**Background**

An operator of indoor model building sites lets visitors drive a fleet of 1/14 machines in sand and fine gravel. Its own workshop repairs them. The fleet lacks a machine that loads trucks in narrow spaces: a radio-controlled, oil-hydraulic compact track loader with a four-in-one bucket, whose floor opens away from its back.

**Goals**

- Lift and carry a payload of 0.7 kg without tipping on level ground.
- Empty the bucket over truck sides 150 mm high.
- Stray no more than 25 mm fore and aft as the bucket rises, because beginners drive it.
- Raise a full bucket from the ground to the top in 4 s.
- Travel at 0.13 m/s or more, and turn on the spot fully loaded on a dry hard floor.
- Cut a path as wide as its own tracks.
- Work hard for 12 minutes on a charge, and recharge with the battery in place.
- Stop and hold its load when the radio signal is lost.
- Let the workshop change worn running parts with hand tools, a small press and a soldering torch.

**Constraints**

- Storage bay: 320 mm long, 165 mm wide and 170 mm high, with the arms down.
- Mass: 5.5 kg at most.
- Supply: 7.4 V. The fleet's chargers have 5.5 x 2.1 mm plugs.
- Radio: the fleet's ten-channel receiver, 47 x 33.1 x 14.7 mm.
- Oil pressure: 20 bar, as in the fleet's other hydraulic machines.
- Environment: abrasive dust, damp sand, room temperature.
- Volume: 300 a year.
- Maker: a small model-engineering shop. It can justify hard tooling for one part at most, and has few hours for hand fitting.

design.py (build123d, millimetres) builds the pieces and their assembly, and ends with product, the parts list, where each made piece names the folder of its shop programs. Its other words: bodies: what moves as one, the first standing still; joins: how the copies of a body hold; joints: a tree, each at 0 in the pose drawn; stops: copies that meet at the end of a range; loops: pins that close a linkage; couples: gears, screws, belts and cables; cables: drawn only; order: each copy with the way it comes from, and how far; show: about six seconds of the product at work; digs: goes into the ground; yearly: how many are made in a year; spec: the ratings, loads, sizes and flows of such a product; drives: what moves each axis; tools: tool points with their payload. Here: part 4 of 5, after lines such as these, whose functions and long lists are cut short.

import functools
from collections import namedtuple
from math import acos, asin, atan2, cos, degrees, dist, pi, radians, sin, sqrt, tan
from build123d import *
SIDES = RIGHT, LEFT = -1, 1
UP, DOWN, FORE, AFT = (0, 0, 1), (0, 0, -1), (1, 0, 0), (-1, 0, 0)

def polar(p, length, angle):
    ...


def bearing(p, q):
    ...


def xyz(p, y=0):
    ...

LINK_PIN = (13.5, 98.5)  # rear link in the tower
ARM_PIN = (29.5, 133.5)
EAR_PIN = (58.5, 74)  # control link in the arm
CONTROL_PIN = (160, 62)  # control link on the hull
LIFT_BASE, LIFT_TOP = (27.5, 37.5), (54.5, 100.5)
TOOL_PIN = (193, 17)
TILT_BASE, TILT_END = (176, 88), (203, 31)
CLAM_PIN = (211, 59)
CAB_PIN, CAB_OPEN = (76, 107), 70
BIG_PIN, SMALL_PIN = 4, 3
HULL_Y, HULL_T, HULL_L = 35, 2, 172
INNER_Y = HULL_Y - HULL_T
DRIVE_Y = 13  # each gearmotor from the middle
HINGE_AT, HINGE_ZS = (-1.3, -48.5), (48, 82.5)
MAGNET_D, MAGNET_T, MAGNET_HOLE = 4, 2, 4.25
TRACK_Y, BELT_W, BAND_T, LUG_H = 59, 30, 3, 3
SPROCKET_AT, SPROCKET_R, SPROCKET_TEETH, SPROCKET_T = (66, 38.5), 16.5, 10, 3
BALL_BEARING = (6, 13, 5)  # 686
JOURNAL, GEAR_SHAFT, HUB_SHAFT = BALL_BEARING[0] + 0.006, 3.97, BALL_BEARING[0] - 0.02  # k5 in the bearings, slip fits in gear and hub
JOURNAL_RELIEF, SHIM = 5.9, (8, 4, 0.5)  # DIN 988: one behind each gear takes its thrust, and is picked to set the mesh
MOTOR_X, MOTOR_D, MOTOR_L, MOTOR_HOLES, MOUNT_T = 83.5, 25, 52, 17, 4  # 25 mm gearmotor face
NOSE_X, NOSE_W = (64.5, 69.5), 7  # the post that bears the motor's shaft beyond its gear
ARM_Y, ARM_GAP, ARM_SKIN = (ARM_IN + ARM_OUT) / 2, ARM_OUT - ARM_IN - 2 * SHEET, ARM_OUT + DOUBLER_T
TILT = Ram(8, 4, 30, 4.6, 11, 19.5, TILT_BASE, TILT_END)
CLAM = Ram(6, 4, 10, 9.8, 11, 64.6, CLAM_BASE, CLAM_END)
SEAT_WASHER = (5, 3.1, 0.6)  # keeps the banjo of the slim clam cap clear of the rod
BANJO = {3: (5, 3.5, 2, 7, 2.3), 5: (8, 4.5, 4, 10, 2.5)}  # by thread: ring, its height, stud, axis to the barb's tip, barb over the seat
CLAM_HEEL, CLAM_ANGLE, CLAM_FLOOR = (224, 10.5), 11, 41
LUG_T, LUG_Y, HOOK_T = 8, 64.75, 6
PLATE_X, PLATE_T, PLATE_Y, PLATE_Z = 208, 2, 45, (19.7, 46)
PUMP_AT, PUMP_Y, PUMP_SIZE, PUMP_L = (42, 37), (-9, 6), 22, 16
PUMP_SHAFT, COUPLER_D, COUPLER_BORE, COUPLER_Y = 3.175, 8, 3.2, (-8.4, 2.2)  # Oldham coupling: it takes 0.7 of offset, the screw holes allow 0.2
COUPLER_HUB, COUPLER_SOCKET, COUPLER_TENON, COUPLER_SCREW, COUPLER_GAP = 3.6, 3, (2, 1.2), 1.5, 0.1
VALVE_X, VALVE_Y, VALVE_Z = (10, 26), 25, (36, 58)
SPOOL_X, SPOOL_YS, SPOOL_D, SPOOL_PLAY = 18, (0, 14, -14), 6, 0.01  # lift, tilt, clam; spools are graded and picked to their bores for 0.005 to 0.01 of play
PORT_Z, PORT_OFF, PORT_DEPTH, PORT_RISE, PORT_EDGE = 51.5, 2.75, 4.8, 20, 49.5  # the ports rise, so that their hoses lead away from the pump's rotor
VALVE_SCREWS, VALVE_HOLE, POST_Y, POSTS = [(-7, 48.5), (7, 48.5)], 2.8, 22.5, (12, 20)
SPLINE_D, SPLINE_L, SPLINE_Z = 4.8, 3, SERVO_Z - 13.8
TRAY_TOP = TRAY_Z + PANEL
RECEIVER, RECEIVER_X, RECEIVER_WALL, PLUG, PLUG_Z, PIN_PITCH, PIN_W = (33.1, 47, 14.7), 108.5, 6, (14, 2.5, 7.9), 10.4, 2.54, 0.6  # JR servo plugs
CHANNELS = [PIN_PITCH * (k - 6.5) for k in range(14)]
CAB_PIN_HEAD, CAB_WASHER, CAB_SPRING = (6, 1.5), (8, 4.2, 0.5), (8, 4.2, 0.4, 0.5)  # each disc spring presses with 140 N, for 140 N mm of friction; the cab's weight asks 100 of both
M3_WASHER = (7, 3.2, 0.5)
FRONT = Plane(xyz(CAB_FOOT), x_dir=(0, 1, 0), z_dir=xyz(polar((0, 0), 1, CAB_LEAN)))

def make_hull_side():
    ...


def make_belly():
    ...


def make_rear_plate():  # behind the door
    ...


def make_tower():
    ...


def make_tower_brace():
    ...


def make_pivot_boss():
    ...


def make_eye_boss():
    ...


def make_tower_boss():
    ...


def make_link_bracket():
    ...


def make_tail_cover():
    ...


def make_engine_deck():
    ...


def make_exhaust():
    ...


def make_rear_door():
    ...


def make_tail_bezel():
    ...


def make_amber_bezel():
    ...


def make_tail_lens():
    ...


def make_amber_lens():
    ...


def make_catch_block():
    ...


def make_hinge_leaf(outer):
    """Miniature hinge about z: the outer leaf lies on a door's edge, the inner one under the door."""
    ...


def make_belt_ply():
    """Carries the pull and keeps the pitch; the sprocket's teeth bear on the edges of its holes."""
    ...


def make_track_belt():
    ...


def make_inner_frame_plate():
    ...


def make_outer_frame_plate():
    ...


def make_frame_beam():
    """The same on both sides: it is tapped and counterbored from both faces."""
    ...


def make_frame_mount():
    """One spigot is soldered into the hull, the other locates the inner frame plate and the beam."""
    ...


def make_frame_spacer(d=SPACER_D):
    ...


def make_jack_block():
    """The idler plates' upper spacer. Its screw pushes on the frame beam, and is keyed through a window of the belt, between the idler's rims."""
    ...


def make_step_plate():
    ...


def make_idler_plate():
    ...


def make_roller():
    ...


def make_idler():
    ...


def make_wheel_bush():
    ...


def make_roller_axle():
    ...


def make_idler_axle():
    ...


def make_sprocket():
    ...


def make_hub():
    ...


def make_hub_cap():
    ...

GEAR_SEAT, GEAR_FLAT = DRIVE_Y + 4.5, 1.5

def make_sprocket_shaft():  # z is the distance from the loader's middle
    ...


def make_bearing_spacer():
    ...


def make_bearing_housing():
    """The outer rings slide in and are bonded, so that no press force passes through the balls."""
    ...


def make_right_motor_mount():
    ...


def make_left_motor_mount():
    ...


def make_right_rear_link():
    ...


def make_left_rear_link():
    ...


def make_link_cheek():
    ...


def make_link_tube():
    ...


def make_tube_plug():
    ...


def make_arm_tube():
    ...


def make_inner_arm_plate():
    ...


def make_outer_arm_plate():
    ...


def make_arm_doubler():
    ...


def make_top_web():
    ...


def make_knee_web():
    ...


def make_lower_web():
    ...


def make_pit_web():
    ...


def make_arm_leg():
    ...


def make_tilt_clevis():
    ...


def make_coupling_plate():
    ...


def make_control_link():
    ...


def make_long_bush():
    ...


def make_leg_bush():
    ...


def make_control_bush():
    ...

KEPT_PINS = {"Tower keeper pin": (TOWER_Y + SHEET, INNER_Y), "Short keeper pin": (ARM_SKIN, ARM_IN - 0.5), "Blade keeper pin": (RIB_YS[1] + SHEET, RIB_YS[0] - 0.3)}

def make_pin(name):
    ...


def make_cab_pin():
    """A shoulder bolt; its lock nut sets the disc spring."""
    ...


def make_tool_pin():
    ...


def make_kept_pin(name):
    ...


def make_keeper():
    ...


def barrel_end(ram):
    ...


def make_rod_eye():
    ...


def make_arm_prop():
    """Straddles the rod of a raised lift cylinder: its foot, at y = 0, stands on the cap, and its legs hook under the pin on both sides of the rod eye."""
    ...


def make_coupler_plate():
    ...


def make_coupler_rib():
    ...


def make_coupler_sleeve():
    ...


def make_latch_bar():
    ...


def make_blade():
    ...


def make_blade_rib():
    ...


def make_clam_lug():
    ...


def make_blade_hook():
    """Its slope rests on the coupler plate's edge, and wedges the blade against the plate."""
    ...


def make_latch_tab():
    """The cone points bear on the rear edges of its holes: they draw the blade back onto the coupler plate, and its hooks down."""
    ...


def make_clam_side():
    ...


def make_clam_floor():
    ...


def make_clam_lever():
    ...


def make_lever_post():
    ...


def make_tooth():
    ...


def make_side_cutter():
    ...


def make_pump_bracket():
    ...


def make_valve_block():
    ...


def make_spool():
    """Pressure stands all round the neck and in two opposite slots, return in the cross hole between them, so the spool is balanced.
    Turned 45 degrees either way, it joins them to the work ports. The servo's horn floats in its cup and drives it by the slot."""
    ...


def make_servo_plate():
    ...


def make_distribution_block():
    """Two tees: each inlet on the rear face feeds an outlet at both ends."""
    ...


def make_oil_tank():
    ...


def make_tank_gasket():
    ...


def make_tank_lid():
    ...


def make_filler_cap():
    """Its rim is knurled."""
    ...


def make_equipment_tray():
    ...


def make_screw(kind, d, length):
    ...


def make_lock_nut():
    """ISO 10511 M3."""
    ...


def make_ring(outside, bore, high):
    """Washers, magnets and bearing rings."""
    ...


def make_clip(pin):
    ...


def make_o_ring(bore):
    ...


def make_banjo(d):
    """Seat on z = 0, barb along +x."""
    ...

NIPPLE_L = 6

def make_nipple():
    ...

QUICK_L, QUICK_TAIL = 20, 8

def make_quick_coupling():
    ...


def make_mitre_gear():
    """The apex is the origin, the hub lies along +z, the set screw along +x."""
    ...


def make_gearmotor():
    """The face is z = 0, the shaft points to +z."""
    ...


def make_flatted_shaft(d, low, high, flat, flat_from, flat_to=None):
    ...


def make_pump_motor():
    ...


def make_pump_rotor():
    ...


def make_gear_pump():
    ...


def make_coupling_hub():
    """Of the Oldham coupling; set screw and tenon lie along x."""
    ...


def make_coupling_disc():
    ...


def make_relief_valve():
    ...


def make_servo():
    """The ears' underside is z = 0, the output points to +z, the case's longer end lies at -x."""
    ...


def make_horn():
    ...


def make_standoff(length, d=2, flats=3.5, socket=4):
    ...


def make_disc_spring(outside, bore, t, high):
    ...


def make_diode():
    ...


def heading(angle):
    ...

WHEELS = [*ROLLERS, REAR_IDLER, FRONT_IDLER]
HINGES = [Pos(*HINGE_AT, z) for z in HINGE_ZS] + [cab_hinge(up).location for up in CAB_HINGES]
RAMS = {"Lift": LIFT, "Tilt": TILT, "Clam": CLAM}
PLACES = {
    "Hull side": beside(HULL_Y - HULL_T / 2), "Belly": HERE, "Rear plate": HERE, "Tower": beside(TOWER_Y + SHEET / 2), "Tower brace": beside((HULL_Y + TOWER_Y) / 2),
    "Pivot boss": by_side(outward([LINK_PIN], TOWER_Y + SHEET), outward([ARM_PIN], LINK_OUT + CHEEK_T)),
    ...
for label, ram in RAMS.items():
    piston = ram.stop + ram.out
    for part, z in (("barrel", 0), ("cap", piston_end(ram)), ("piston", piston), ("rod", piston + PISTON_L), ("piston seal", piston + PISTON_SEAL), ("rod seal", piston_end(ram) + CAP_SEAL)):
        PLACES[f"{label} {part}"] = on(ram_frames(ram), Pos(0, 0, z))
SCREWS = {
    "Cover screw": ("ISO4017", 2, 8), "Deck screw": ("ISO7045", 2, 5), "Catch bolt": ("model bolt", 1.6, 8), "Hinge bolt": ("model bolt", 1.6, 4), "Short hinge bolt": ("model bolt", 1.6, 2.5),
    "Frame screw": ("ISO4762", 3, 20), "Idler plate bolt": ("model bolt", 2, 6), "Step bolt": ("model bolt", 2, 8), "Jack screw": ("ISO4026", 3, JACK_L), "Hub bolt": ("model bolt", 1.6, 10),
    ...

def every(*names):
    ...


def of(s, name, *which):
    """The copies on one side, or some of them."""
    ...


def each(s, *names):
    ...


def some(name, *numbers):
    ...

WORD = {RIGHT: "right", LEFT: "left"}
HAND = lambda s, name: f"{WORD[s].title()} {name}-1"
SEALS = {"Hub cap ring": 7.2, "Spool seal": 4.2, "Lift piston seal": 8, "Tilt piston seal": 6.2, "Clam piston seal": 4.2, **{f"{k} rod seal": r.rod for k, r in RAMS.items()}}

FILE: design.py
BODIES = {
    "hull": every("Belly"),
    "rear links": every("Right rear link", "Left rear link", "Link tube", "Tube plug", "Link cheek", "Cheek bolt", "Arm pin"),
    "arms": every("Inner arm plate", "Outer arm plate", "Arm doubler", "Top web", "Knee web", "Lower web", "Pit web", "Arm leg", "Arm tube", "Tilt clevis", "Coupling plate", "Quick coupling", "Leg bush",
                  "Tilt pin", "Ear pin", "Short keeper pin", "Slot edging"),
    "bucket": every("Coupler plate", "Coupler rib", "Coupler sleeve", "Latch bar", "Latch screw", "Blade", "Blade rib", "Clam lug", "Blade hook", "Latch tab", "Blade keeper pin", "Fork pin", "Tool pin", "Tool pin clip"),
    "clam": every("Clam floor", "Clam side", "Clam lever", "Lever post", "Tooth", "Side cutter", "Clam pin"),
    "pump rotor": every("Pump rotor", "Pump coupling", "Coupling disc", "Coupling set screw", "Pump shaft"),
    "door": every("Rear door", "Tail bezel", "Tail lens", "Amber bezel", "Amber lens", "Catch block", "Catch bolt", "Hinge bolt", "Arm prop") + some("Lamp diode", 1, 2, 3) + some("Magnet", 1) + some("Outer hinge leaf", 1, 2),
    "cab": every("Right cab side", "Left cab side", "Cab front", "Cab back", "Back glass", "Side glass", "Window mesh", "Mesh bolt", "Cab roof", "Work lens", "Cab interior", "Seat")
           + every("Cab pin", "Cab spring", "Cab washer", "Cab nut") + some("Lamp diode", 4, 5) + some("Magnet", 4) + some("Outer hinge leaf", 3, 4) + some("Short hinge bolt", *range(9, 17)),
    "cab door": every("Cab door", "Door glass") + some("Magnet", 3) + some("Inner hinge leaf", 3, 4) + some("Short hinge bolt", 5, 6, 7, 8),
}
RAISE, TIP = (0, -1, 0), (0, 1, 0)
LIFT_DROP, LIFT_TRAVEL, TILT_RANGE, CLAM_OPEN = -0.8, 40.5, (-19, 101), 38  # mm of the lift cylinders, which lay the bucket flat on the ground; degrees of the bucket and of its clam


def stroke(ram, pivot, angle):
    """How far a cylinder extends when its rod's pin swings about a pivot, in the sense from forward to up."""
    pin = polar(pivot, dist(pivot, ram.end), bearing(pivot, ram.end) + angle)
    return round(dist(ram.base, pin) - dist(ram.base, ram.end), 1)


def tilted(angle):
    return stroke(TILT, TOOL_PIN, -angle)


def opened(angle):
    return stroke(CLAM, CLAM_PIN, -angle)


AXES = {"right lift": {"name": "lift", "range": [LIFT_DROP, LIFT_TRAVEL]}, "right tilt": {"name": "tilt", "range": [tilted(a) for a in TILT_RANGE], "after": {"lift": LIFT_TRAVEL}},
        "right clam": {"name": "clam", "range": [opened(CLAM_OPEN), 0]}}


def hinge(name, base, moves, p, axis=RAISE, **more):
    return {"name": name, "type": "hinge", "on": base, "moves": moves, "at": list(p), "axis": list(axis), **more}


JOINTS = [
    hinge("rear link", "hull", "rear links", xyz(LINK_PIN, -ARM_Y)),
    hinge("arm", "rear links", "arms", xyz(ARM_PIN, -ARM_Y)),
    hinge("bucket pivot", "arms", "bucket", xyz(TOOL_PIN), TIP),
    hinge("clam pivot", "bucket", "clam", xyz(CLAM_PIN, -LUG_Y)),
    hinge("pump", "hull", "pump rotor", xyz(PUMP_AT), TIP),
    hinge("rear door", "hull", "door", (*HINGE_AT, HINGE_ZS[0]), UP, range=[0, 115], holds_by=some("Magnet", 1, 2)),
    # The battery lies under the cab and is charged in place; with the charger plugged in the arms can be raised, even if the pack is flat or its fuse blown
    hinge("cab tilt", "hull", "cab", xyz(CAB_PIN, -INNER_Y), range=[0, CAB_OPEN], after={"lift": LIFT_TRAVEL}, holds_by=["Friction washer-1", "Right cab side-1"]),
    hinge("cab door", "cab", "cab door", HINGES[2].position, -FRONT.y_dir, range=[0, 85], after={"lift": LIFT_TRAVEL}, holds_by=some("Magnet", 3, 4)),
]
LOOPS, COUPLES, DRIVES_LIST, JOINS = [], [], [], []


def join(how, ones, others):
    """One piece to each of several, or two lists pair by pair."""
    JOINS.extend([a, b, how] for a, b in (zip(ones, others) if len(ones) == len(others) else ((a, others[0]) for a in ones)))


for k, valve in enumerate(("lift", "tilt", "clam"), 1):
    BODIES[f"{valve} spool"] = [f"{name}-{k}" for name in ("Spool", "Spool seal", "Servo output", "Servo horn")]
    JOINTS.append(hinge(f"{valve} valve", "hull", f"{valve} spool", (SPOOL_X, SPOOL_YS[k - 1], PORT_Z), UP, range=[-45, 45]))  # + raises, dumps, opens
    join("press", some("Servo horn", k), some("Servo output", k))  # on its spline
    DRIVES_LIST.append({"joint": f"{valve} valve", "by": [f"Servo-{k}", f"Servo output-{k}"], "rated": 0.06, "peak": 0.18, "speed": 500})

for s in SIDES:
    w = WORD[s]
    BODIES["rear links"] += of(s, "Pivot boss", 1) + of(s, "Long bush", 0) + of(s, "Big clip", 1)
    BODIES["arms"] += of(s, "Long bush", 1) + of(s, "Small clip", 0, 4) + of(s, "Keeper", 1) + of(s, "Keeper bolt", 1)
    BODIES["bucket"] += of(s, "Small clip", 1) + of(s, "Keeper", 2) + of(s, "Keeper bolt", 2)
    BODIES["clam"] += of(s, "Control pin", 1) + of(s, "Small clip", 3, 5)
    BODIES[f"{w} control link"] = each(s, "Control link", "Control bush")
    JOINTS.append(hinge(f"{w} control link", "hull", f"{w} control link", xyz(CONTROL_PIN, s * ARM_Y)))
    LOOPS.append({"between": [f"{w} control link", "arms"], "at": list(xyz(EAR_PIN, s * ARM_Y)), "axis": list(RAISE)})
    for k, ((label, ram), base, end) in enumerate(zip(RAMS.items(), ("hull", "arms", "clam"), ("arms", "bucket", "bucket"))):
        name = f"{w} {label.lower()}"
        BODIES[f"{name} barrel"] = each(s, f"{label} barrel", f"{label} cap", f"{label} rod seal") + of(s, "Cylinder banjo", 2 * k, 2 * k + 1)
        BODIES[f"{name} rod"] = each(s, f"{label} rod", f"{label} piston", f"{label} piston seal") + of(s, "Rod eye", k)
        JOINTS.append(hinge(f"{name} barrel", base, f"{name} barrel", xyz(ram.base, s * ram.y)))
        slide = {"name": f"{name} stroke", "type": "slide", "on": f"{name} barrel", "moves": f"{name} rod", "at": list(xyz(polar(ram.base, barrel_end(ram), bearing(ram.base, ram.end)), s * ram.y)),
                 "axis": list(heading(bearing(ram.base, ram.end)))}
        JOINTS.append(slide | AXES.get(name, {}))
        join("glue", each(s, f"{label} cap", f"{label} piston") + of(s, "Rod eye", k), each(s, f"{label} barrel", f"{label} rod", f"{label} rod"))  # anaerobic sealant in the threads
        LOOPS.append({"between": [f"{name} rod", end], "at": list(xyz(ram.end, s * ram.y)), "axis": list(RAISE)})
    BODIES[f"{w} clam barrel"] += of(s, "Seat washer")
    BODIES[f"{w} sprocket"] = each(s, "Sprocket", "Sprocket shaft", "Hub", "Hub cap", "Hub cap ring", "Hub bolt", "Hub washer", "Hub screw", "Bearing inner ring", "Bearing spacer")
    BODIES[f"{w} sprocket"] += of(s, "Mitre gear", 0) + of(s, "Gear set screw", 0) + of(s, "Gear shim", 0)
    BODIES[f"{w} motor shaft"] = of(s, "Gearmotor shaft") + of(s, "Mitre gear", 1) + of(s, "Gear set screw", 1) + of(s, "Gear shim", 1)
    JOINTS += [hinge(f"{w} track", "hull", f"{w} sprocket", xyz(SPROCKET_AT, s * HULL_Y), TIP), hinge(f"{w} motor", "hull", f"{w} motor shaft", (MOTOR_X, s * DRIVE_Y, SPROCKET_AT[1]), FORE)]
    COUPLES.append({"follows": f"{w} motor", "drive": f"{w} track", "ratio": -s, "between": of(s, "Mitre gear", 1, 0)})
    DRIVES_LIST.append({"joint": f"{w} track", "by": each(s, "Gearmotor", "Gearmotor shaft"), "rated": 0.4, "peak": 0.95, "speed": 510})
    for k, (wheel, name) in enumerate(zip(each(s, "Roller", "Idler"), (*(f"roller {n + 1}" for n in range(4)), "rear idler", "front idler"))):
        BODIES[f"{w} {name}"] = [wheel, *of(s, "Wheel bush", 2 * k, 2 * k + 1)]
        JOINTS.append(hinge(f"{w} {name}", "hull", f"{w} {name}", xyz(WHEELS[k], s * TRACK_Y), TIP))
        COUPLES.append({"follows": f"{w} {name}", "drive": f"{w} track", "between": [wheel, *of(s, "Sprocket")], "belt": of(s, "Track belt")[0]})
        join("press", of(s, "Wheel bush", 2 * k, 2 * k + 1), [wheel])

    join("weld", every("Belly", "Rear plate") + each(s, "Tower brace", "Link bracket"), of(s, "Hull side"))
    join("weld", every("Rear plate") + of(s, "Tower brace"), of(s, "Tower"))
    join("solder", each(s, "Eye boss", "Tower boss"), each(s, "Hull side", "Tower"))
    join("solder", of(s, "Pivot boss"), each(s, "Tower", "Link cheek"))
    join("solder", [HAND(s, "rear link")], every("Link tube"))
    for plate in ("Inner arm plate", "Outer arm plate"):
        join("weld", each(s, "Top web", "Knee web", "Lower web", "Pit web"), of(s, plate))
    join("solder", of(s, "Arm doubler"), of(s, "Outer arm plate"))
    join("solder", each(s, "Inner arm plate", "Tilt clevis") + every("Arm tube"), of(s, "Arm leg"))
    join("weld", of(s, "Coupling plate"), of(s, "Knee web"))
    join("press", each(s, "Long bush", "Leg bush"), [HAND(s, "rear link"), *each(s, "Outer arm plate", "Arm leg")])
    join("press", of(s, "Control bush"), of(s, "Control link"))
    join("solder", of(s, "Keeper"), each(s, *KEPT_PINS))
    join("weld", of(s, "Coupler rib"), every("Coupler plate"))
    join("solder", of(s, "Coupler rib"), every("Coupler sleeve"))
    join("weld", of(s, "Blade rib"), every("Blade"))
    join("solder", each(s, "Clam lug", "Blade hook"), every("Blade"))
    join("weld", every("Clam floor"), of(s, "Clam side"))
    join("solder", of(s, "Clam lever", 1) + of(s, "Side cutter"), of(s, "Clam side"))
    join("solder", of(s, "Clam lever"), of(s, "Lever post"))
    join("weld", every("Cab front", "Cab back"), [HAND(s, "cab side")])
    join("glue", of(s, "Side glass"), of(s, "Window mesh"))
    join("press", of(s, "Hub cap ring"), of(s, "Hub"))  # the O-ring only grips, and the cap is prised off
    join("glue", of(s, "Bearing outer ring"), of(s, "Bearing housing"))  # retaining compound
    join("overmould", of(s, "Track belt"), of(s, "Belt ply"))
    join("glue", each(s, "Window edging", "Slot edging", "Friction washer"), each(s, "Hull side", "Inner arm plate", "Hull side"))
    join("solder", of(s, "Frame mount"), of(s, "Hull side"))
    join("solder", of(s, "Tube plug"), every("Link tube"))
    join("press", of(s, "Bearing inner ring"), of(s, "Sprocket shaft"))
join("weld", every("Belly", "Exhaust", "Latch tab"), every("Rear plate", "Engine deck", "Blade"))
join("solder", every("Latch bar"), every("Coupler plate"))
join("solder", every("Tooth"), every("Clam floor"))
join("glue", every("Tail bezel", "Tail lens", "Amber bezel", "Amber lens") + some("Lamp diode", 1, 2, 3), every("Rear door"))
join("glue", every("Work lens") + some("Lamp diode", 4, 5), every("Cab roof"))
join("press", every("Arm prop"), every("Rear door"))  # on printed studs, and pulled off by hand
join("glue", every("Magnet", "Back glass", "Door glass", "Seat", "Loudspeaker"), every("Catch block", "Rear plate", "Cab door", "Cab front", "Cab back", "Cab door", "Cab interior", "Rear plate"))
join("glue", every("Gallery plug"), every("Valve block"))  # anaerobic sealant in the threads
join("glue", every("Battery pad", "Battery collar"), every("Battery tray", "Battery", "Belly"))
join("glue", every("Receiver", "Track controller", "Pump controller", "Terminal block", "Fuse holder"), every("Equipment tray"))  # on foam tape that peels off
join("glue", every("Pull ribbon"), every("Battery"))
join("press", every("Servo plug"), every("Receiver"))
join("rests", every("Battery", "Battery plug"), every("Battery pad"))  # the collar also grips the pack

DRIVES_LIST += [
    {"joint": "lift", "by": each(RIGHT, "Lift barrel", "Lift rod"), "rated": 314, "peak": 314, "speed": 15},
    {"joint": "tilt", "by": each(RIGHT, "Tilt barrel", "Tilt rod"), "rated": 151, "peak": 201, "speed": 23},  # pulling the bucket back, and pushing
    {"joint": "clam", "by": each(RIGHT, "Clam barrel", "Clam rod"), "rated": 113, "peak": 113, "speed": 25},  # shutting; it opens with 63
    {"joint": "pump", "by": every("Pump motor", "Pump rotor"), "rated": 0.03, "peak": 0.06, "speed": 39000},
]


def put(copies, *moves):
    """Copies come in along the moves, which are listed from their place outward."""
    moves = [list(Vector(m)) for m in moves]
    if len(moves) == 1:
        return {"put": copies, "from": list(Vector(moves[0]).normalized()), "travel": round(Vector(moves[0]).length, 1)}
    return {"put": copies, **({"path": moves} if moves else {})}


def aside(name, steps, *moves, **more):
    return [{"group": name, "steps": steps}, put([f"@{name}"], *moves) | more]


def axial(copies, travel=30, way=(0, 0, 1)):
    """Each copy along an axis of its own: screws and pins along z, E-clips along x."""
    steps = {}
    for c in copies:
        name, _, k = c.rpartition("-")
        place = PLACES[name][int(k) - 1]
        steps.setdefault(tuple(round(v, 3) for v in (place * Pos(*way)).position - place.position), []).append(c)
    return [put(run, Vector(v) * travel) for v, run in steps.items()]


def snap_on(copies, travel=30):
    return axial(copies, travel, FORE)


def stretched(copies):
    return {"put": copies, "in_place": "opened"}  # belts are walked on with the idler slid back, O-rings stretched on, rod seals, grommet and edgings pinched in


X, Y, Z = (lambda v: (v, 0, 0)), (lambda v: (0, v, 0)), (lambda v: (0, 0, v))


def cylinder(s, k, label):
    piston = [put(of(s, f"{label} rod")), *axial(of(s, f"{label} piston"), -15), stretched(of(s, f"{label} piston seal"))]
    cap = [put(of(s, f"{label} cap")), stretched(of(s, f"{label} rod seal"))]
    way = Vector(heading(bearing(RAMS[label].base, RAMS[label].end)))
    return [put(of(s, f"{label} barrel")), *aside(f"{WORD[s]} {label.lower()} piston", piston, way * 70), *aside(f"{WORD[s]} {label.lower()} cap", cap, way * 45),
            *axial(of(s, "Rod eye", k) + of(s, "Seat washer") * (label == "Clam"), 15), *axial(of(s, "Cylinder banjo", 2 * k, 2 * k + 1), 15)]


def kept_pin(s, k):
    pin = of(s, list(KEPT_PINS)[k])
    return [*aside(f"{WORD[s]} keeper pin {k + 1}", [put(pin), put(of(s, "Keeper", k), Y(10 * s))], Y(50 * s)), *axial(of(s, "Keeper bolt", k))]


def both(steps):
    return [step for s in SIDES for step in steps(s)]


HULL_STEPS = [put(every("Belly")), *both(lambda s: [put(of(s, "Hull side"), Y(30 * s))]), put(every("Rear plate"), X(-20)), *both(lambda s: [
    put(each(s, "Eye boss", "Tower brace", "Link bracket", "Frame mount"), Y(40 * s)),
    *aside(f"{WORD[s]} tower", [put(of(s, "Tower")), put(of(s, "Tower boss"), Y(-15 * s)), put(of(s, "Pivot boss", 0), Y(15 * s))], Y(30 * s))])]


def frame_steps(s):
    inner = [put(of(s, "Inner frame plate")), put(each(s, "Frame spacer", "Jack block"), Y(30 * s)), put(of(s, "Idler plate", 0), Y(-15 * s)), *axial(of(s, "Idler plate bolt", 0, 1))]
    return [*aside(f"{WORD[s]} inner frame", inner, Y(40 * s)), put(of(s, "Frame beam"), Y(40 * s)), *axial(of(s, "Frame screw"), 50), *axial(of(s, "Jack screw"))]


def drive_steps(s):
    """The motor's screws lie in the mount before the gear goes in, and are tightened past its rim. Each bearing is pressed on by its inner ring."""
    bearing_rings = lambda k: of(s, "Bearing inner ring", k) + of(s, "Bearing outer ring", k)
    motor = [put([HAND(s, "motor mount")]), *axial(of(s, "Motor screw")), put(of(s, "Gear shim", 1), Z(30)), put(of(s, "Mitre gear", 1), Z(30)), put(each(s, "Gearmotor", "Gearmotor shaft"), X(30)),
             *axial(of(s, "Gear set screw", 1))]
    shaft = [put(of(s, "Sprocket shaft")), *(put(run, Y(-45 * s)) for run in (bearing_rings(1), of(s, "Bearing spacer"), of(s, "Bearing housing"), bearing_rings(0), of(s, "Gear shim", 0), of(s, "Mitre gear", 0))),
             *axial(of(s, "Gear set screw", 0))]
    return [*aside(f"{WORD[s]} motor set", motor, Z(100)), *aside(f"{WORD[s]} final drive", shaft, Y(70 * s)), *axial(of(s, "Housing screw"), 50)]


def track_steps(s):
    steps = [step for name in ("Sprocket", "Hub", "Hub bolt", "Hub washer", "Hub screw") for step in axial(of(s, name))]
    steps += aside(f"{WORD[s]} hub cap", [put(of(s, "Hub cap")), stretched(of(s, "Hub cap ring"))], Y(20 * s))
    steps += [put(of(s, "Outer frame plate"), Y(20 * s)), put(of(s, "Step plate") + of(s, "Idler plate", 1), Y(20 * s)), *axial(of(s, "Step bolt") + of(s, "Idler plate bolt", 2, 3))]
    for k, wheel in enumerate(each(s, "Roller", "Idler")):
        steps += aside(f"{WORD[s]} wheel {k + 1}", [put([wheel]), *axial(of(s, "Wheel bush", 2 * k, 2 * k + 1), 15)], Z(-30))
    belt = {"group": f"{WORD[s]} belt", "steps": [put(of(s, "Belt ply")), {"put": of(s, "Track belt"), "in_place": "wound"}]}  # raw rubber is wound on the drum with the ply, and cured round it
    return [*steps, *axial(each(s, "Roller axle", "Idler axle"), 35), *snap_on(of(s, "Axle clip")), belt, stretched([f"@{belt['group']}"])]


PUMP_STEPS = [put(every("Pump bracket")), put(every("Pump motor", "Pump rotor"), Y(40)), *axial(every("Pump motor screw")),
              put(some("Pump coupling", 2), Y(-30)), *axial(some("Coupling set screw", 2)), put(every("Coupling disc"), Y(-30)),
              *aside("pump", [put(every("Gear pump", "Pump shaft")), put(some("Pump coupling", 1), Y(15)), *axial(some("Coupling set screw", 1))], Y(-30)),
              *axial(every("Pump screw", "Relief valve") + some("Supply banjo", 1, 2))]
VALVE_STEPS = [put(every("Valve block")), *axial(every("Gallery plug", "Hose nipple", "Short standoff", "Valve spacer") + some("Supply banjo", 3, 4)),
               *(step for k in (1, 2, 3) for step in aside(f"spool {k}", [put(some("Spool", k)), stretched(some("Spool seal", k))], Z(40))), put(every("Servo plate"), Z(20)),
               *(step for k in (1, 2, 3) for step in aside(f"servo {k}", [put(some("Servo", k) + some("Servo output", k)), put(some("Servo horn", k), Z(-10))], Z(40))),
               *axial(every("Servo screw", "Tall standoff"), 40)]
TRAY_STEPS = [put(every("Oil tank")), put(every("Tank gasket"), Z(20)), put(every("Tank lid"), Z(20)), *axial(every("Lid screw", "Filler cap") + some("Supply banjo", 5, 6)),
              *(put([c], X(-20)) for c in every("Distribution block")), *axial(every("Block screw", "Inlet banjo", "Outlet banjo")), put(every("Equipment tray"), Z(-30)), *axial(every("Tank screw")),
              put(every("Receiver", "Track controller", "Pump controller", "Terminal block"), Z(60)), put(every("Fuse holder"), Z(60)), *(put([c], X(8), Z(30)) for c in every("Servo plug"))]
CAB_DOOR_STEPS = [put(every("Cab door")), put(every("Door glass") + some("Magnet", 3), FRONT.z_dir * 20), *(put(some("Inner hinge leaf", k) + some("Outer hinge leaf", k), FRONT.z_dir * -20) for k in (3, 4)),
                  *axial(some("Short hinge bolt", 5, 6, 7, 8))]
CAB_STEPS = [put(every("Cab front")), put(every("Right cab side"), Y(-20)), put(every("Left cab side"), Y(20)), put(every("Cab back"), X(-20)), put(every("Back glass"), Z(40)), put(some("Magnet", 4), FRONT.z_dir * 20),
             *aside("interior", [put(every("Cab interior")), put(every("Seat"), Z(40))], Z(-80)),
             *aside("roof", [put(every("Cab roof")), put(some("Lamp diode", 4, 5), X(-6), Z(-20)), put(every("Work lens"), X(10))], Z(30)),
             *both(lambda s: [put(of(s, "Side glass"), Y(20 * s)), put(of(s, "Window mesh"), Y(20 * s))]), *axial(every("Mesh bolt")),
             *aside("cab door", CAB_DOOR_STEPS, FRONT.z_dir * 50), *axial(some("Short hinge bolt", *range(9, 17)))]
LINK_STEPS = [put(every("Link tube")), *both(lambda s: [put([HAND(s, "rear link")] + of(s, "Tube plug"), Y(30 * s))]), *both(lambda s: axial(of(s, "Long bush", 0)))]


def arm_steps(s):
    box = [put(of(s, "Inner arm plate")), put(each(s, "Top web", "Knee web", "Lower web", "Pit web"), Y(20 * s)), put(of(s, "Outer arm plate"), Y(20 * s)), put(of(s, "Arm doubler"), Y(20 * s)),
           put(of(s, "Coupling plate"), Z(40)), put(of(s, "Arm leg"), Y(-20 * s)), put(of(s, "Tilt clevis"), Y(-20 * s)), stretched(of(s, "Slot edging"))]
    return aside(f"{WORD[s]} arm", box, Y(30 * s))


def control_steps(s):
    link = [put(of(s, "Control link")), *axial(of(s, "Control bush"), 15)]
    return [*aside(f"{WORD[s]} control link", link, Z(-40)), *axial(of(s, "Ear pin")), *snap_on(of(s, "Small clip", 0))]


COUPLER_STEPS = [put(every("Coupler plate")), put(every("Coupler rib", "Latch bar"), X(-30)), put(every("Coupler sleeve"), Y(100))]
ARM_STEPS = [put(every("Arm tube")), *both(arm_steps), *both(lambda s: axial(of(s, "Long bush", 1) + of(s, "Leg bush"))),
             *both(lambda s: [*aside(f"{WORD[s]} tilt cylinder", cylinder(s, 1, "Tilt"), Vector(heading(bearing(TILT_BASE, TILT_END))) * 12, X(50)), *axial(of(s, "Tilt pin"), 40),
                              *axial(of(s, "Quick coupling")), *control_steps(s)]),
             *aside("coupler", COUPLER_STEPS, X(40)), *axial(every("Tool pin"), 90), *snap_on(every("Tool pin clip")),
             *both(lambda s: [*axial(of(s, "Fork pin"), 40), *snap_on(of(s, "Small clip", 1, 4))])]
CLAM_STEPS = [put(every("Clam floor")), put(every("Tooth"), Vector(heading(CLAM_ANGLE)) * 30),
              *both(lambda s: [put(of(s, "Clam side"), Y(20 * s)), put(of(s, "Clam lever", 1), Z(30)), put(of(s, "Lever post"), Y(-20 * s)), put(of(s, "Clam lever", 0), Y(-20 * s))]),
              *both(lambda s: [put(of(s, "Side cutter"), Y(20 * s))])]  # last, when the hot work is done
BUCKET_STEPS = [put(every("Blade")), put(every("Blade rib", "Blade hook", "Latch tab"), X(-30)), put(every("Clam lug"), X(-30)), *aside("clam", CLAM_STEPS, Z(8), X(50)),
                *both(lambda s: [*axial(of(s, "Control pin", 1)), *aside(f"{WORD[s]} clam cylinder", cylinder(s, 2, "Clam"), X(-40)), *axial(of(s, "Clam pin")),
                                 *snap_on(of(s, "Small clip", 3, 5)), *kept_pin(s, 2)])]
DOOR_STEPS = [put(every("Rear door")), put(some("Lamp diode", 1, 2, 3), X(20)), put(every("Tail bezel", "Amber bezel"), X(-20)), put(every("Tail lens", "Amber lens"), X(-20)),
              put(every("Catch block"), X(20)), *axial(every("Catch bolt")), put(some("Magnet", 1), X(20)), put(every("Arm prop"), X(20))]
DECK_STEPS = [put(every("Engine deck")), put(every("Exhaust"), Z(20)), put(every("Main switch"), Z(-30)), put(every("Switch nut"), Z(20))]

ORDER = [
    *HULL_STEPS, put(some("Magnet", 2), X(-20)), stretched(every("Grommet", "Window edging")), *both(frame_steps),
    *aside("pump set", PUMP_STEPS, Z(100)), *both(drive_steps), *axial(every("Belly screw")),
    put(every("Battery tray"), Z(100)), *axial(every("Bay screw"), 100), *axial(every("Nose screw")), put(some("Battery pad", 1), Z(100)), put(every("Battery collar"), Z(100)),
    *aside("valve", VALVE_STEPS, Z(100)), *axial(every("Valve screw", "Charge socket")), put(every("Socket nut"), X(11.2), Y(1), Z(50)), put(every("Loudspeaker"), Z(50)),
    put(every("Light board"), Z(40)), *axial(every("Board screw")),
    *aside("tray", TRAY_STEPS, Z(100)), *axial(every("Tray screw"), 60), *both(track_steps),
    *aside("deck", DECK_STEPS, Z(50)), *axial(every("Deck screw", "Tab screw")), put(every("Battery"), Z(100)), put(some("Battery pad", 2), Z(60)), put(every("Battery plug"), Z(60)),
    {"put": every("Pull ribbon"), "in_place": "wound"}, *both(lambda s: [put(of(s, "Friction washer"), Y(-10 * s), Z(30))]),
    *aside("cab", CAB_STEPS, Z(100)), *axial(every("Cab pin"), 50),
    *both(lambda s: [put(of(s, name), Y(-6.5 * s), Z(-1.5), X(-20), Z(60)) for name in ("Cab spring", "Cab washer", "Cab nut")]),
    *aside("rear links", LINK_STEPS, Z(50)), *axial(every("Link pin"), 50), *both(lambda s: [put(of(s, "Big clip", 0), Z(11), X(-40))]),
    *both(lambda s: [*aside(f"{WORD[s]} lift cylinder", cylinder(s, 0, "Lift"), Vector(heading(bearing(LIFT_BASE, LIFT_TOP))) * 130), *kept_pin(s, 0)]),
    *aside("arms", ARM_STEPS, Vector(heading(bearing(LIFT_BASE, LIFT_TOP))) * 180),
    *both(lambda s: [*aside(f"{WORD[s]} cheek", [put(of(s, "Link cheek")), put(of(s, "Pivot boss", 1), Y(15 * s))], Y(30 * s)), *axial(each(s, "Cheek bolt", "Arm pin") + of(s, "Control pin", 0), 50),
                     *snap_on(of(s, "Big clip", 1)), *snap_on(of(s, "Small clip", 2), 100), *kept_pin(s, 1)]),
    *aside("bucket", BUCKET_STEPS, Z(8), X(80), turn={"at": [PLATE_X, 0, PLATE_Z[1]], "axis": list(RAISE), "angle": 28}), *axial(every("Latch screw"), 100),
    *axial(every("Tail cover"), 20), *axial(every("Cover screw")),
    *(put(some("Inner hinge leaf", k) + some("Outer hinge leaf", k), X(-20)) for k in (1, 2)), *axial(some("Short hinge bolt", 1, 2, 3, 4)), *aside("door", DOOR_STEPS, X(-30)), *axial(every("Hinge bolt")),
]



HULL, ARMS, CAB, DOOR = "hull", "arms", "cab", "door"
HOSE_D, SUPPLY_D, POWER_D, MOTOR_WIRE_D, LEAD_D, LAMP_WIRE_D, LEAD_R = 3, 4, 1.8, 1.4, 1, 0.7, 3.5


def waypoints(run, body=HULL, s=RIGHT):
    """A body's name in the run holds for the points after it. Runs are given for the right side."""
    points = []
    for p in run:
        if isinstance(p, str):
            body = p
        else:
            points.append([body, [p[0], -s * p[1], p[2]]])
    return points


def barb(copy):
    """The tip of a fitting's barb, and the way that it points."""
    name, _, k = copy.rpartition("-")
    place = PLACES[name][int(k) - 1]
    if "banjo" in name:
        size = BANJO[5 if name == "Supply banjo" else 3]
        return (place * Pos(size[3], 0, size[4])).position, place.x_axis.direction
    return (place * Pos(0, 0, NIPPLE_L if name == "Hose nipple" else QUICK_L)).position, place.z_axis.direction


def hose(d, start, end, run=(), s=RIGHT):
    home = lambda copy: next((body for body, copies in BODIES.items() if copy in copies), HULL)
    (a, out), (b, back) = barb(start), barb(end)
    if "Quick coupling" in end:  # onto its tail
        b, back = b - back * (QUICK_L + QUICK_TAIL), -back
    return {"d": d, "finish": "black rubber", "through": [[home(start), list(a), list(out)], *waypoints(run, home(start), s), [home(end), list(b), list(-back)]]}


def wire(d, colour, *run):
    return {"d": d, "finish": f"{colour} rubber", "through": waypoints(run)}


def lead(channel, *run):
    """A flat lead that comes over the receiver and turns down into its plug."""
    end = (RECEIVER_X + RECEIVER_WALL + PLUG[0], TRAY_TOP + PLUG_Z)
    loop = [polar((end[0], end[1] + LEAD_R), LEAD_R, a) for a in (90, 45, 0, -45, -90)]
    return wire(LEAD_D, "orange", *run, *(xyz(p, CHANNELS[channel - 1]) for p in loop))


# Oil: tank, pump, pressure gallery; return gallery, tank; each work port to a tee in a distribution block
CABLES = [
    hose(SUPPLY_D, "Supply banjo-5", "Supply banjo-2"),
    hose(SUPPLY_D, "Supply banjo-1", "Supply banjo-3", [(44, -26, 53), (38, -23, 62.5), (26.5, -26, 63)]),
    hose(SUPPLY_D, "Supply banjo-4", "Supply banjo-6", [(38, 27.5, 58)]),
    hose(HOSE_D, "Hose nipple-2", "Inlet banjo-1", [(41, 5, 55.5), (47.5, 2.5, 55.5)]),
    hose(HOSE_D, "Hose nipple-1", "Inlet banjo-2", [(41, -3.5, 54.5), (47.5, -9, 55)]),
    hose(HOSE_D, "Hose nipple-3", "Inlet banjo-3", [(44, 9.5, 61)]),
    hose(HOSE_D, "Hose nipple-4", "Inlet banjo-4", [(44.5, 14.5, 58)]),
    hose(HOSE_D, "Hose nipple-6", "Inlet banjo-5", [(38.5, -10.5, 59), (46.5, -8.5, 67.5)]),
    hose(HOSE_D, "Hose nipple-5", "Inlet banjo-6", [(38.5, -16.5, 60.5), (46.5, -15, 72.5)]),
]
# From the tees through the towers: lift, tilt and clam cylinders. The bows in the towers pay out 22 mm as the arms rise, the loops at the bucket as it dumps.
RUNS = [
    (("Outlet banjo", 0), ("Cylinder banjo", 0), [(33.5, -25, 67.5), (29, -31.5, 66), (27, -42, 56)]),
    (("Outlet banjo", 1), ("Cylinder banjo", 1), [(37.5, -27, 68.5), (31, -30.5, 69.5), (28, -37, 73), (31.5, -42.5, 78.5)]),
    (("Outlet banjo", 2), ("Cylinder banjo", 2), [(29, -25.5, 74.5), (15, -32, 72), (12, -42, 77), (23, -47, 89), (34.5, -42.5, 98.5), ARMS, (46.5, -41, 107),
        (58, -42, 108.5), (69.5, -43.5, 106.5), (75.5, -42, 105), (83, -40.5, 103.5), (99, -41, 98.5), (115, -40.5, 94.5), (132, -44, 90.5), (140.5, -43, 88), (148, -40.5, 83.5),
        (156, -36, 82), (165, -31.5, 86)]),
    (("Outlet banjo", 3), ("Cylinder banjo", 3), [(29.5, -25, 78), (15.5, -32, 76), (12.5, -41, 81.5), (23.5, -47, 93.5), ARMS, (45.5, -43, 109.5), (58, -44, 111.5),
        (75, -44.5, 107.5), (89, -43.5, 99), (98, -43, 96), (117, -43.5, 91.5), (135.5, -43.5, 85), (145.5, -42.5, 81.5), (157, -39.5, 78.5), (171, -28.5, 71.5), (179, -24, 61.5)]),
    (("Outlet banjo", 4), ("Quick coupling", 0), [(32.5, -27, 85), (16.5, -33, 82), (14.5, -40.5, 86.5), (19, -44.5, 92.5), (28.5, -44.5, 102.5), ARMS, (45, -44, 113.5),
        (55.5, -43.5, 114.5), (66.5, -43.5, 114), (79.5, -42.5, 108), (92.5, -44.5, 101.5), (100, -44.5, 99.5), (120.5, -44.5, 95), (129.5, -44.5, 95.5)]),
    (("Outlet banjo", 5), ("Quick coupling", 1), [(38, -26.5, 90), (21.5, -30, 85.5), (17.5, -36, 88.5), (19.5, -41, 93.5), (29, -41, 103.5), ARMS, (44.5, -40.5, 113),
        (56.5, -41, 118), (66, -40.5, 114), (70.5, -40.5, 104.5), (81.5, -41, 98.5), (94, -40.5, 95), (111.5, -41, 89.5), (126.5, -40.5, 90), (133, -40.5, 94.5)]),
    (("Quick coupling", 0), ("Cylinder banjo", 5), [(199.5, -48, 89.5), (214, -46, 99), (226.5, -46, 94), (222.5, -50, 80), "bucket", (209, -52.5, 71.5), (200, -56, 59.5),
        (196.5, -58.5, 53)]),
    (("Quick coupling", 1), ("Cylinder banjo", 4), [(187.5, -41, 81), (187, -40.5, 58), (185.5, -40, 46.5), (183.5, -39, 36), (190.5, -41.5, 28), "bucket", (199.5, -45, 31.5),
        (200.5, -47.5, 39), (195.5, -52.5, 48)]),
]
for s in SIDES:
    for start, end, run in RUNS:
        if s == LEFT:  # the couplings are counted from the right
            start, end = ((name, 1 - k if name == "Quick coupling" else k) for name, k in (start, end))
        CABLES.append(hose(HOSE_D, *of(s, *start), *of(s, *end), run, s))

# 7.4 V, 5.3 A at work and 12 A with all stalled, from the battery through the XT30 plug, the 10 A fuse and the main switch, which cuts all drives, to the terminal block:
#     right and left track controller (5 A each), two wires to each gearmotor (2 A at stall); pump controller (12 A), three phases to the pump motor (6 A).
#     The charge socket (8.4 V, 5 A) joins between fuse and switch; the pack balances its own cells.
# 5 V, 3 A, from the pump controller through its flat three-core lead to the receiver, and from there by flat leads:
#     channel 1 right track controller, 2 pump controller, 3 and 4 clam and lift servo, 5 tilt servo (0.7 A each), 6 and 7 light board (0.3 A), 8 left track controller.
# The valves are closed in the middle and hold the load; the pump runs only while one of them is turned.
# Light board: one transistor each for the tail lamps, the amber lamp, the work lamps and the loudspeaker.
# There are no encoders or brakes; when the signal is lost the motors stop and the valves centre. Every soldered tag is sleeved.
CABLES += [
    # battery to plug
    wire(POWER_D, "red", (152.5, -27, 54.5), (152.5, -20, 58), (152.5, -13, 58.5)),
    wire(POWER_D, "black", (157.5, -27, 54.5), (157.5, -20, 58), (157.5, -13, 58.5)),
    # plug to fuse and terminal block
    wire(POWER_D, "red", (152.5, 13, 58.5), (149, 21, 58.5), (137.5, 25, 59)),
    wire(POWER_D, "black", (157.5, 13, 58.5), (151, 17, 60.5), (144.5, 16.5, 60), (137.5, 9, 57)),
    # to the main switch and back
    wire(POWER_D, "red", (128.5, 25, 62.5), (121.5, 26, 68.5), (111, 27, 72), (97, 27, 71.5), (87, 27.5, 72), (71, 28.5, 85.5), (62.5, 27.5, 93.5), (57.5, 23.5, 96.5),
        (52.5, 21, 95), (48.5, 17, 88), (47.5, 14, 87)),
    wire(POWER_D, "red", (47.5, 6, 87), (47.5, -1.5, 88.5), (46.5, -13.5, 93.5), (51.5, -19.5, 96.5), (58, -24.5, 95.5), (79.5, -29.5, 85.5), (94, -24, 71.5), (101.5, -11.5, 72), (113.5, 4, 70.5),
        (122, 7.5, 68.5), (128.5, 9, 63.5)),
    # charge socket
    wire(POWER_D, "red", (13, 23.8, 84), (17, 25.5, 83), (26.5, 25.5, 83), (36, 22, 84), (42, 17.5, 85.5), (45.5, 14, 87)),
    wire(POWER_D, "black", (13, 28.2, 84), (18, 28, 90), (27, 28, 95), (42, 28.5, 96.5), (57.5, 31.5, 92), (72.5, 30.5, 83.5), (87.5, 30.5, 71.5), (101, 26.5, 70),
        (111, 19.5, 71.5), (124, 12, 69.5), (133.5, 7, 63.5)),
    # supply of the three controllers
    wire(MOTOR_WIRE_D, "red", (130, 2.8, 62), (130, -8, 62), (129.5, -18, 62), (126, -23.5, 62.5), (121, -25, 62.5)),
    wire(MOTOR_WIRE_D, "black", (134, 2.8, 62), (134.5, -8, 62.5), (133, -18, 62), (127, -24.5, 61.5), (121, -26.5, 60.5)),
    wire(MOTOR_WIRE_D, "red", (128, 11.5, 63.5), (128, 18, 66), (126, 23, 65.5), (121, 25, 63.5)),
    wire(MOTOR_WIRE_D, "black", (134, 11, 63.5), (131.5, 17.5, 65.5), (126.5, 23, 64), (121, 26.5, 61.5)),
    wire(POWER_D, "red", (132, 2.8, 62), (132, -3, 62), (132, -7, 60.5)),
    wire(POWER_D, "black", (136, 2.8, 62), (136, -3, 62), (136, -7, 60.5)),
    # gearmotors
    wire(MOTOR_WIRE_D, "red", (121, -28.5, 64), (132.5, -28, 63.5), (139.5, -25.5, 60), (142.5, -22, 51.5), (140.5, -20.5, 46), (137.5, -20, 43.4)),
    wire(MOTOR_WIRE_D, "black", (121, -28.5, 66.5), (133.5, -26, 64), (138.5, -23, 61), (140.5, -19, 56), (141, -15, 50.5), (141, -12, 44.5), (139.5, -8.5, 37.5), (137.5, -6, 33.6)),
    wire(MOTOR_WIRE_D, "red", (121, 28.5, 64), (133, 30, 63), (138.5, 29.5, 59.5), (142, 22.5, 50.5), (140, 20, 46), (137.5, 20, 43.4)),
    wire(MOTOR_WIRE_D, "black", (121, 28.5, 66.5), (133, 24.5, 66), (139, 21.5, 62.5), (141, 18, 56.5), (141.5, 14.5, 50.5), (141.5, 12, 44.5), (139.5, 8.5, 37.5), (137.5, 6, 33.6)),
    # pump motor
    wire(MOTOR_WIRE_D, "blue", (137.5, -13, 57), (140, -10, 54.5), (139.5, -6, 51), (122, -1, 50), (81.5, 0, 50.5), (70, 2, 50.5), (60, 6, 48), (53, 7, 45.5)),
    wire(MOTOR_WIRE_D, "blue", (137.5, -10, 57), (140, -6.5, 54), (139.5, -3, 50.5), (121, 0.5, 47.5), (80.5, 0, 48.5), (64, 4, 47), (54, 8, 44)),
    wire(MOTOR_WIRE_D, "blue", (137.5, -7, 57), (140.5, -3.5, 53.5), (139.5, -0.5, 49), (118.5, 0, 45.5), (97, 0, 46.5), (82, 0, 46.5), (63.5, 5, 45.5), (55, 8.5, 42.5)),
    # controllers to the receiver
    lead(1, (97, -26, 67.5), (103, -22, 72.5), (121.5, -16, 70)),
    wire(LEAD_D, "orange", (134.5, -22, 60.5), (135, -18, 63), (132.5, -15, 64.5), (128.5, -14, 65)),
    lead(8, (97, 26, 67.5), (102, 21.5, 71.5), (110, 9.5, 72.5), (123.5, 2, 71.5)),
    # servos and light board to the receiver
    lead(3, (34.7, -14, 87), (45, -17.5, 94.5), (51, -24.5, 95), (70, -30, 89.5), (89.5, -29, 74), (105.5, -19, 72.5), (124, -12, 70.5)),
    lead(4, (34.7, 0, 87), (48, -18.5, 95), (55.5, -25, 95), (74.5, -28.5, 85.5), (89.5, -25.5, 74.5), (105, -15, 71.5), (122, -9.5, 70.5)),
    lead(5, (34.7, 14, 87), (43, 17.5, 90.5), (55, 25, 97), (74.5, 29, 87), (90, 25, 74.5), (98.5, 13.5, 71), (111, -0.5, 72.5), (124, -6, 70.5)),
    lead(6, (37, 12.5, 94), (41.5, 16.5, 94), (58, 28.5, 94), (76.5, 30.5, 84.5), (90.5, 26, 74), (100, 16, 72), (111.5, 2, 72.5), (124.5, -3.5, 71)),
    lead(7, (37, 15.5, 94), (42, 19.5, 94.5), (59, 30, 95), (75.5, 32, 84.5), (91, 28, 74), (101, 18, 72), (112.5, 4.5, 72.5), (124.5, -1, 71)),
    # loudspeaker and work lamps
    wire(LAMP_WIRE_D, "red", (12, 7.5, 94), (4.2, -2, 85.5)),
    wire(LAMP_WIRE_D, "red", (37, -12.5, 94), (43, -17.5, 96), (58, -28.5, 96), (66.5, -27, 97), (72.5, -23.5, 102), (76, -23.5, 108), CAB, (75.5, -26, 119), (75, -28.5, 130.5), (76, -28, 141),
        (91, -25, 145), (111.5, -25, 145), (125.5, -26, 145), (127.5, -28, 145)),
    wire(LAMP_WIRE_D, "red", CAB, (127.5, -28, 145), (124, -8, 144), (121, 8, 145), (127.5, 25, 145)),
    wire(LAMP_WIRE_D, "black", (12, 8.5, 94), (4.2, 2, 85.5)),

    wire(LAMP_WIRE_D, "black", (37, -11.5, 94), (49.5, -23, 94), (66, -27.5, 96), (73.5, -23, 101.5), (76, -22.5, 108), CAB, (75.5, -25, 118.5), (75, -27.5, 129.5), (75.5, -27, 138.5), (85, -25, 144),
        (100, -25, 143.5), (127.5, -25, 145)),
    wire(LAMP_WIRE_D, "black", CAB, (127.5, -25, 145), (125.5, -6, 144), (123.5, 4.5, 145), (122.5, 18.5, 146), (127.5, 28, 145)),
    # rear lamps; each wire hangs in a loop inside the door, which pays out as it opens
    wire(LAMP_WIRE_D, "red", (12, -10, 94), (8, -14, 93), (8.5, -22, 90), (3, -27.5, 85), (-1, -27.7, 85), DOOR, (-4.8, -28.5, 82.5), (-5.8, -28.5, 76), (-5.5, -29.5, 66.5), (-4.5, -34.5, 62.5),
        (-3.5, -39.5, 67), (-3.5, -39.5, 76)),
    wire(LAMP_WIRE_D, "black", (12, -9, 94), (8, -13.5, 92.5), (9, -23, 88), (3, -28, 84.5), (-1, -29, 84.5), DOOR, (-4.8, -30.5, 82), (-5.8, -30.5, 76), (-5.5, -31, 67.5), (-4.5, -34.5, 64.5),
        (-3.5, -37.5, 68), (-3.5, -36.5, 76)),
    wire(LAMP_WIRE_D, "blue", (12, -8, 94), (9, -12, 92.5), (10.5, -19.5, 92.5), (3, -28, 86), (-1, -28.5, 86), DOOR, (-5, -27, 84), (-5.8, -26.5, 76), (-5.8, -24.5, 62), (-5.8, -15, 56),
        (-5.8, -4, 62), (-5.5, 1, 73), (-3.5, 1.5, 80)),
    wire(LAMP_WIRE_D, "red", DOOR, (-3.5, -39.5, 76), (-3.5, -22.5, 74.5), (-3.5, -1.5, 80)),
    wire(LAMP_WIRE_D, "red", DOOR, (-3.5, -1.5, 80), (-3.5, 21, 79), (-3.5, 27.5, 76.5), (-3.5, 32, 73.5), (-3.5, 36.5, 76)),
    wire(LAMP_WIRE_D, "black", DOOR, (-3.5, -36.5, 76), (-4.5, -22, 74), (-4, 5.5, 68.5), (-4, 22.5, 68), (-3.5, 39.5, 76)),
    wire(LEAD_D, "grey", (94, -10, 69.2), (94, -6, 70), (94, 10, 70)),
    wire(LEAD_D, "grey", (96, -4, 69.2), (100, -4, 70), (116, -4, 70)),
]


def placed(name, part):
    return [place * part for place in PLACES[name]]


OIL_BAR = 20


def mouth(copy):
    tip, way = barb(copy)
    return list(tip - way * 0.5)


# From the pressure gallery's inlet through each spool to the work port that it opens; the other way round and the return are alike and not listed
FLOWS = [{"of": "hydraulic oil", "bar": OIL_BAR, "in": mouth("Supply banjo-3"), "out": mouth(f"Hose nipple-{2 * k}"), "open": {f"{valve} valve": 45}, "shut": {f"{valve} valve": 0}}
         for k, valve in enumerate(("lift", "tilt", "clam"), 1)]

if __name__ == "__main__":
    assembly = Compound(children=[
        *placed("Hull side", make_hull_side()),  # Hull side
        *placed("Belly", make_belly()),  # Belly
        *placed("Rear plate", make_rear_plate()),  # Rear plate
        *placed("Tower", make_tower()),  # Tower
        *placed("Tower brace", make_tower_brace()),  # Tower brace
        *placed("Pivot boss", make_pivot_boss()),  # Pivot boss
        *placed("Eye boss", make_eye_boss()),  # Eye boss
        *placed("Tower boss", make_tower_boss()),  # Tower boss
        *placed("Link bracket", make_link_bracket()),  # Link bracket
        *placed("Tail cover", make_tail_cover()),  # Tail cover
        *placed("Cover screw", make_screw(*SCREWS["Cover screw"])),  # Cover screw
        *placed("Engine deck", make_engine_deck()),  # Engine deck
        *placed("Exhaust", make_exhaust()),  # Exhaust
        *placed("Deck screw", make_screw(*SCREWS["Deck screw"])),  # Deck screw
        *placed("Tab screw", make_screw(*SCREWS["Tab screw"])),  # Tab screw
        *placed("Rear door", make_rear_door()),  # Rear door
        *placed("Arm prop", make_arm_prop()),  # Arm prop
        *placed("Tail bezel", make_tail_bezel()),  # Tail bezel
        *placed("Tail lens", make_tail_lens()),  # Tail lens
        *placed("Amber bezel", make_amber_bezel()),  # Amber bezel
        *placed("Amber lens", make_amber_lens()),  # Amber lens
        *placed("Lamp diode", make_diode()),  # Lamp diode
        *placed("Catch block", make_catch_block()),  # Catch block
        *placed("Catch bolt", make_screw(*SCREWS["Catch bolt"])),  # Catch bolt
        *placed("Magnet", make_ring(MAGNET_D, 0, MAGNET_T)),  # Magnet
        *placed("Outer hinge leaf", make_hinge_leaf(True)),  # Outer hinge leaf
        *placed("Inner hinge leaf", make_hinge_leaf(False)),  # Inner hinge leaf
        *placed("Hinge bolt", make_screw(*SCREWS["Hinge bolt"])),  # Hinge bolt
        *placed("Short hinge bolt", make_screw(*SCREWS["Short hinge bolt"])),  # Short hinge bolt
        *placed("Track belt", make_track_belt()),  # Track belt
        *placed("Belt ply", make_belt_ply()),  # Belt ply
        *placed("Inner frame plate", make_inner_frame_plate()),  # Inner frame plate
        *placed("Outer frame plate", make_outer_frame_plate()),  # Outer frame plate
        *placed("Frame beam", make_frame_beam()),  # Frame beam
        *placed("Frame mount", make_frame_mount()),  # Frame mount
        *placed("Frame screw", make_screw(*SCREWS["Frame screw"])),  # Frame screw
        *placed("Frame spacer", make_frame_spacer()),  # Frame spacer
        *placed("Idler plate", make_idler_plate()),  # Idler plate
        *placed("Idler plate bolt", make_screw(*SCREWS["Idler plate bolt"])),  # Idler plate bolt
        *placed("Step plate", make_step_plate()),  # Step plate
        *placed("Step bolt", make_screw(*SCREWS["Step bolt"])),  # Step bolt
        *placed("Jack block", make_jack_block()),  # Jack block
        *placed("Jack screw", make_screw(*SCREWS["Jack screw"])),  # Jack screw
        *placed("Roller", make_roller()),  # Roller
        *placed("Idler", make_idler()),  # Idler
        *placed("Wheel bush", make_wheel_bush()),  # Wheel bush
        *placed("Roller axle", make_roller_axle()),  # Roller axle
        *placed("Idler axle", make_idler_axle()),  # Idler axle
        *placed("Axle clip", make_clip(SMALL_PIN)),  # Axle clip
        *placed("Sprocket", make_sprocket()),  # Sprocket
        *placed("Hub", make_hub()),  # Hub
        *placed("Hub cap", make_hub_cap()),  # Hub cap
        *placed("Hub cap ring", make_o_ring(SEALS["Hub cap ring"])),  # Hub cap ring
        *placed("Hub bolt", make_screw(*SCREWS["Hub bolt"])),  # Hub bolt
        *placed("Hub washer", make_ring(*M3_WASHER)),  # Hub washer
        *placed("Hub screw", make_screw(*SCREWS["Hub screw"])),  # Hub screw
        *placed("Sprocket shaft", make_sprocket_shaft()),  # Sprocket shaft
        *placed("Bearing housing", make_bearing_housing()),  # Bearing housing
        *placed("Bearing spacer", make_bearing_spacer()),  # Bearing spacer
        *placed("Bearing inner ring", make_ring(8.2, BALL_BEARING[0], BALL_BEARING[2])),  # Bearing inner ring
        *placed("Bearing outer ring", make_ring(BALL_BEARING[1], 8.4, BALL_BEARING[2])),  # Bearing outer ring
        *placed("Housing screw", make_screw(*SCREWS["Housing screw"])),  # Housing screw
        *placed("Mitre gear", make_mitre_gear()),  # Mitre gear
        *placed("Gear shim", make_ring(*SHIM)),  # Gear shim
        *placed("Gear set screw", make_screw(*SCREWS["Gear set screw"])),  # Gear set screw
        *placed("Right motor mount", make_right_motor_mount()),  # Right motor mount
        *placed("Left motor mount", make_left_motor_mount()),  # Left motor mount
        *placed("Gearmotor", make_gearmotor()),  # Gearmotor
        *placed("Gearmotor shaft", make_flatted_shaft(GEAR_SHAFT, -6, MOTOR_X - NOSE_X[0], GEAR_FLAT, 5, 9)),  # Gearmotor shaft
        *placed("Motor screw", make_screw(*SCREWS["Motor screw"])),  # Motor screw
        *placed("Belly screw", make_screw(*SCREWS["Belly screw"])),  # Belly screw
        *placed("Nose screw", make_screw(*SCREWS["Nose screw"])),  # Nose screw
        *placed("Right rear link", make_right_rear_link()),  # Right rear link
        *placed("Left rear link", make_left_rear_link()),  # Left rear link
        *placed("Link tube", make_link_tube()),  # Link tube
        *placed("Tube plug", make_tube_plug()),  # Tube plug
        *placed("Link cheek", make_link_cheek()),  # Link cheek
        *placed("Cheek bolt", make_screw(*SCREWS["Cheek bolt"])),  # Cheek bolt
        *placed("Inner arm plate", make_inner_arm_plate()),  # Inner arm plate
        *placed("Outer arm plate", make_outer_arm_plate()),  # Outer arm plate
        *placed("Arm doubler", make_arm_doubler()),  # Arm doubler
        *placed("Top web", make_top_web()),  # Top web
        *placed("Knee web", make_knee_web()),  # Knee web
        *placed("Lower web", make_lower_web()),  # Lower web
        *placed("Pit web", make_pit_web()),  # Pit web
        *placed("Arm leg", make_arm_leg()),  # Arm leg
        *placed("Arm tube", make_arm_tube()),  # Arm tube
        *placed("Tilt clevis", make_tilt_clevis()),  # Tilt clevis
        *placed("Coupling plate", make_coupling_plate()),  # Coupling plate
        *placed("Quick coupling", make_quick_coupling()),  # Quick coupling
        *placed("Control link", make_control_link()),  # Control link
        *placed("Long bush", make_long_bush()),  # Long bush
        *placed("Leg bush", make_leg_bush()),  # Leg bush
        *placed("Control bush", make_control_bush()),  # Control bush
        *placed("Link pin", make_pin("Link pin")),  # Link pin
        *placed("Arm pin", make_pin("Arm pin")),  # Arm pin
        *placed("Tool pin", make_tool_pin()),  # Tool pin
        *placed("Tool pin clip", make_clip(BIG_PIN)),  # Tool pin clip
        *placed("Big clip", make_clip(BIG_PIN)),  # Big clip
        *placed("Ear pin", make_pin("Ear pin")),  # Ear pin
        *placed("Fork pin", make_pin("Fork pin")),  # Fork pin
        *placed("Control pin", make_pin("Control pin")),  # Control pin
        *placed("Tilt pin", make_pin("Tilt pin")),  # Tilt pin
        *placed("Clam pin", make_pin("Clam pin")),  # Clam pin
        *placed("Cab pin", make_cab_pin()),  # Cab pin
        *placed("Friction washer", make_ring(*CAB_WASHER)),  # Friction washer
        *placed("Cab spring", make_disc_spring(*CAB_SPRING)),  # Cab spring
        *placed("Cab washer", make_ring(*M3_WASHER)),  # Cab washer
        *placed("Cab nut", make_lock_nut()),  # Cab nut
        *placed("Small clip", make_clip(SMALL_PIN)),  # Small clip
        *placed("Keeper", make_keeper()),  # Keeper
        *placed("Keeper bolt", make_screw(*SCREWS["Keeper bolt"])),  # Keeper bolt
        *placed("Tower keeper pin", make_kept_pin("Tower keeper pin")),  # Tower keeper pin
        *placed("Short keeper pin", make_kept_pin("Short keeper pin")),  # Short keeper pin
        *placed("Blade keeper pin", make_kept_pin("Blade keeper pin")),  # Blade keeper pin
        *placed("Rod eye", make_rod_eye()),  # Rod eye
        *placed("Cylinder banjo", make_banjo(3)),  # Cylinder banjo
        *placed("Seat washer", make_ring(*SEAT_WASHER)),  # Seat washer
        *placed("Coupler plate", make_coupler_plate()),  # Coupler plate
        *placed("Coupler rib", make_coupler_rib()),  # Coupler rib
        *placed("Coupler sleeve", make_coupler_sleeve()),  # Coupler sleeve
        *placed("Latch bar", make_latch_bar()),  # Latch bar
        *placed("Latch screw", make_screw(*SCREWS["Latch screw"])),  # Latch screw
        *placed("Blade", make_blade()),  # Blade
        *placed("Blade rib", make_blade_rib()),  # Blade rib
        *placed("Clam lug", make_clam_lug()),  # Clam lug
        *placed("Blade hook", make_blade_hook()),  # Blade hook
        *placed("Latch tab", make_latch_tab()),  # Latch tab
        *placed("Clam floor", make_clam_floor()),  # Clam floor
        *placed("Clam side", make_clam_side()),  # Clam side
        *placed("Clam lever", make_clam_lever()),  # Clam lever
        *placed("Lever post", make_lever_post()),  # Lever post
        *placed("Tooth", make_tooth()),  # Tooth
        *placed("Side cutter", make_side_cutter()),  # Side cutter
        *placed("Pump bracket", make_pump_bracket()),  # Pump bracket
        *placed("Gear pump", make_gear_pump()),  # Gear pump
        *placed("Pump shaft", make_flatted_shaft(PUMP_SHAFT, -10, COUPLER_Y[0] - PUMP_Y[0] + COUPLER_SOCKET - 0.2, 1.3, 0.5)),  # Pump shaft
        *placed("Relief valve", make_relief_valve()),  # Relief valve
        *placed("Pump coupling", make_coupling_hub()),  # Pump coupling
        *placed("Coupling disc", make_coupling_disc()),  # Coupling disc
        *placed("Pump motor", make_pump_motor()),  # Pump motor
        *placed("Pump rotor", make_pump_rotor()),  # Pump rotor
        *placed("Coupling set screw", make_screw(*SCREWS["Coupling set screw"])),  # Coupling set screw
        *placed("Pump screw", make_screw(*SCREWS["Pump screw"])),  # Pump screw
        *placed("Pump motor screw", make_screw(*SCREWS["Pump motor screw"])),  # Pump motor screw
        *placed("Supply banjo", make_banjo(5)),  # Supply banjo
        *placed("Valve block", make_valve_block()),  # Valve block
        *placed("Gallery plug", make_screw(*SCREWS["Gallery plug"])),  # Gallery plug
        *placed("Hose nipple", make_nipple()),  # Hose nipple
        *placed("Spool", make_spool()),  # Spool
        *placed("Spool seal", make_o_ring(SEALS["Spool seal"])),  # Spool seal
        *placed("Valve spacer", make_standoff(VALVE_X[0] - HULL_T, 2.5, 5, 5)),  # Valve spacer
        *placed("Valve screw", make_screw(*SCREWS["Valve screw"])),  # Valve screw
        *placed("Short standoff", make_standoff(POSTS[0])),  # Short standoff
        *placed("Tall standoff", make_standoff(POSTS[1])),  # Tall standoff
        *placed("Servo plate", make_servo_plate()),  # Servo plate
        *placed("Servo", make_servo()),  # Servo
        *placed("Servo output", make_flatted_shaft(SPLINE_D, 8.8, 13.8, 3, 13)),  # Servo output
        *placed("Servo horn", make_horn()),  # Servo horn
        *placed("Servo screw", make_screw(*SCREWS["Servo screw"])),  # Servo screw
        *placed("Distribution block", make_distribution_block()),  # Distribution block
        *placed("Block screw", make_screw(*SCREWS["Block screw"])),  # Block screw
        *placed("Inlet banjo", make_banjo(3)),  # Inlet banjo
        *placed("Outlet banjo", make_banjo(3)),  # Outlet banjo
        *placed("Oil tank", make_oil_tank()),  # Oil tank
        *placed("Tank gasket", make_tank_gasket()),  # Tank gasket
        *placed("Tank lid", make_tank_lid()),  # Tank lid
        *placed("Filler cap", make_filler_cap()),  # Filler cap
        *placed("Lid screw", make_screw(*SCREWS["Lid screw"])),  # Lid screw
        *placed("Tank screw", make_screw(*SCREWS["Tank screw"])),  # Tank screw
        *placed("Equipment tray", make_equipment_tray()),  # Equipment tray
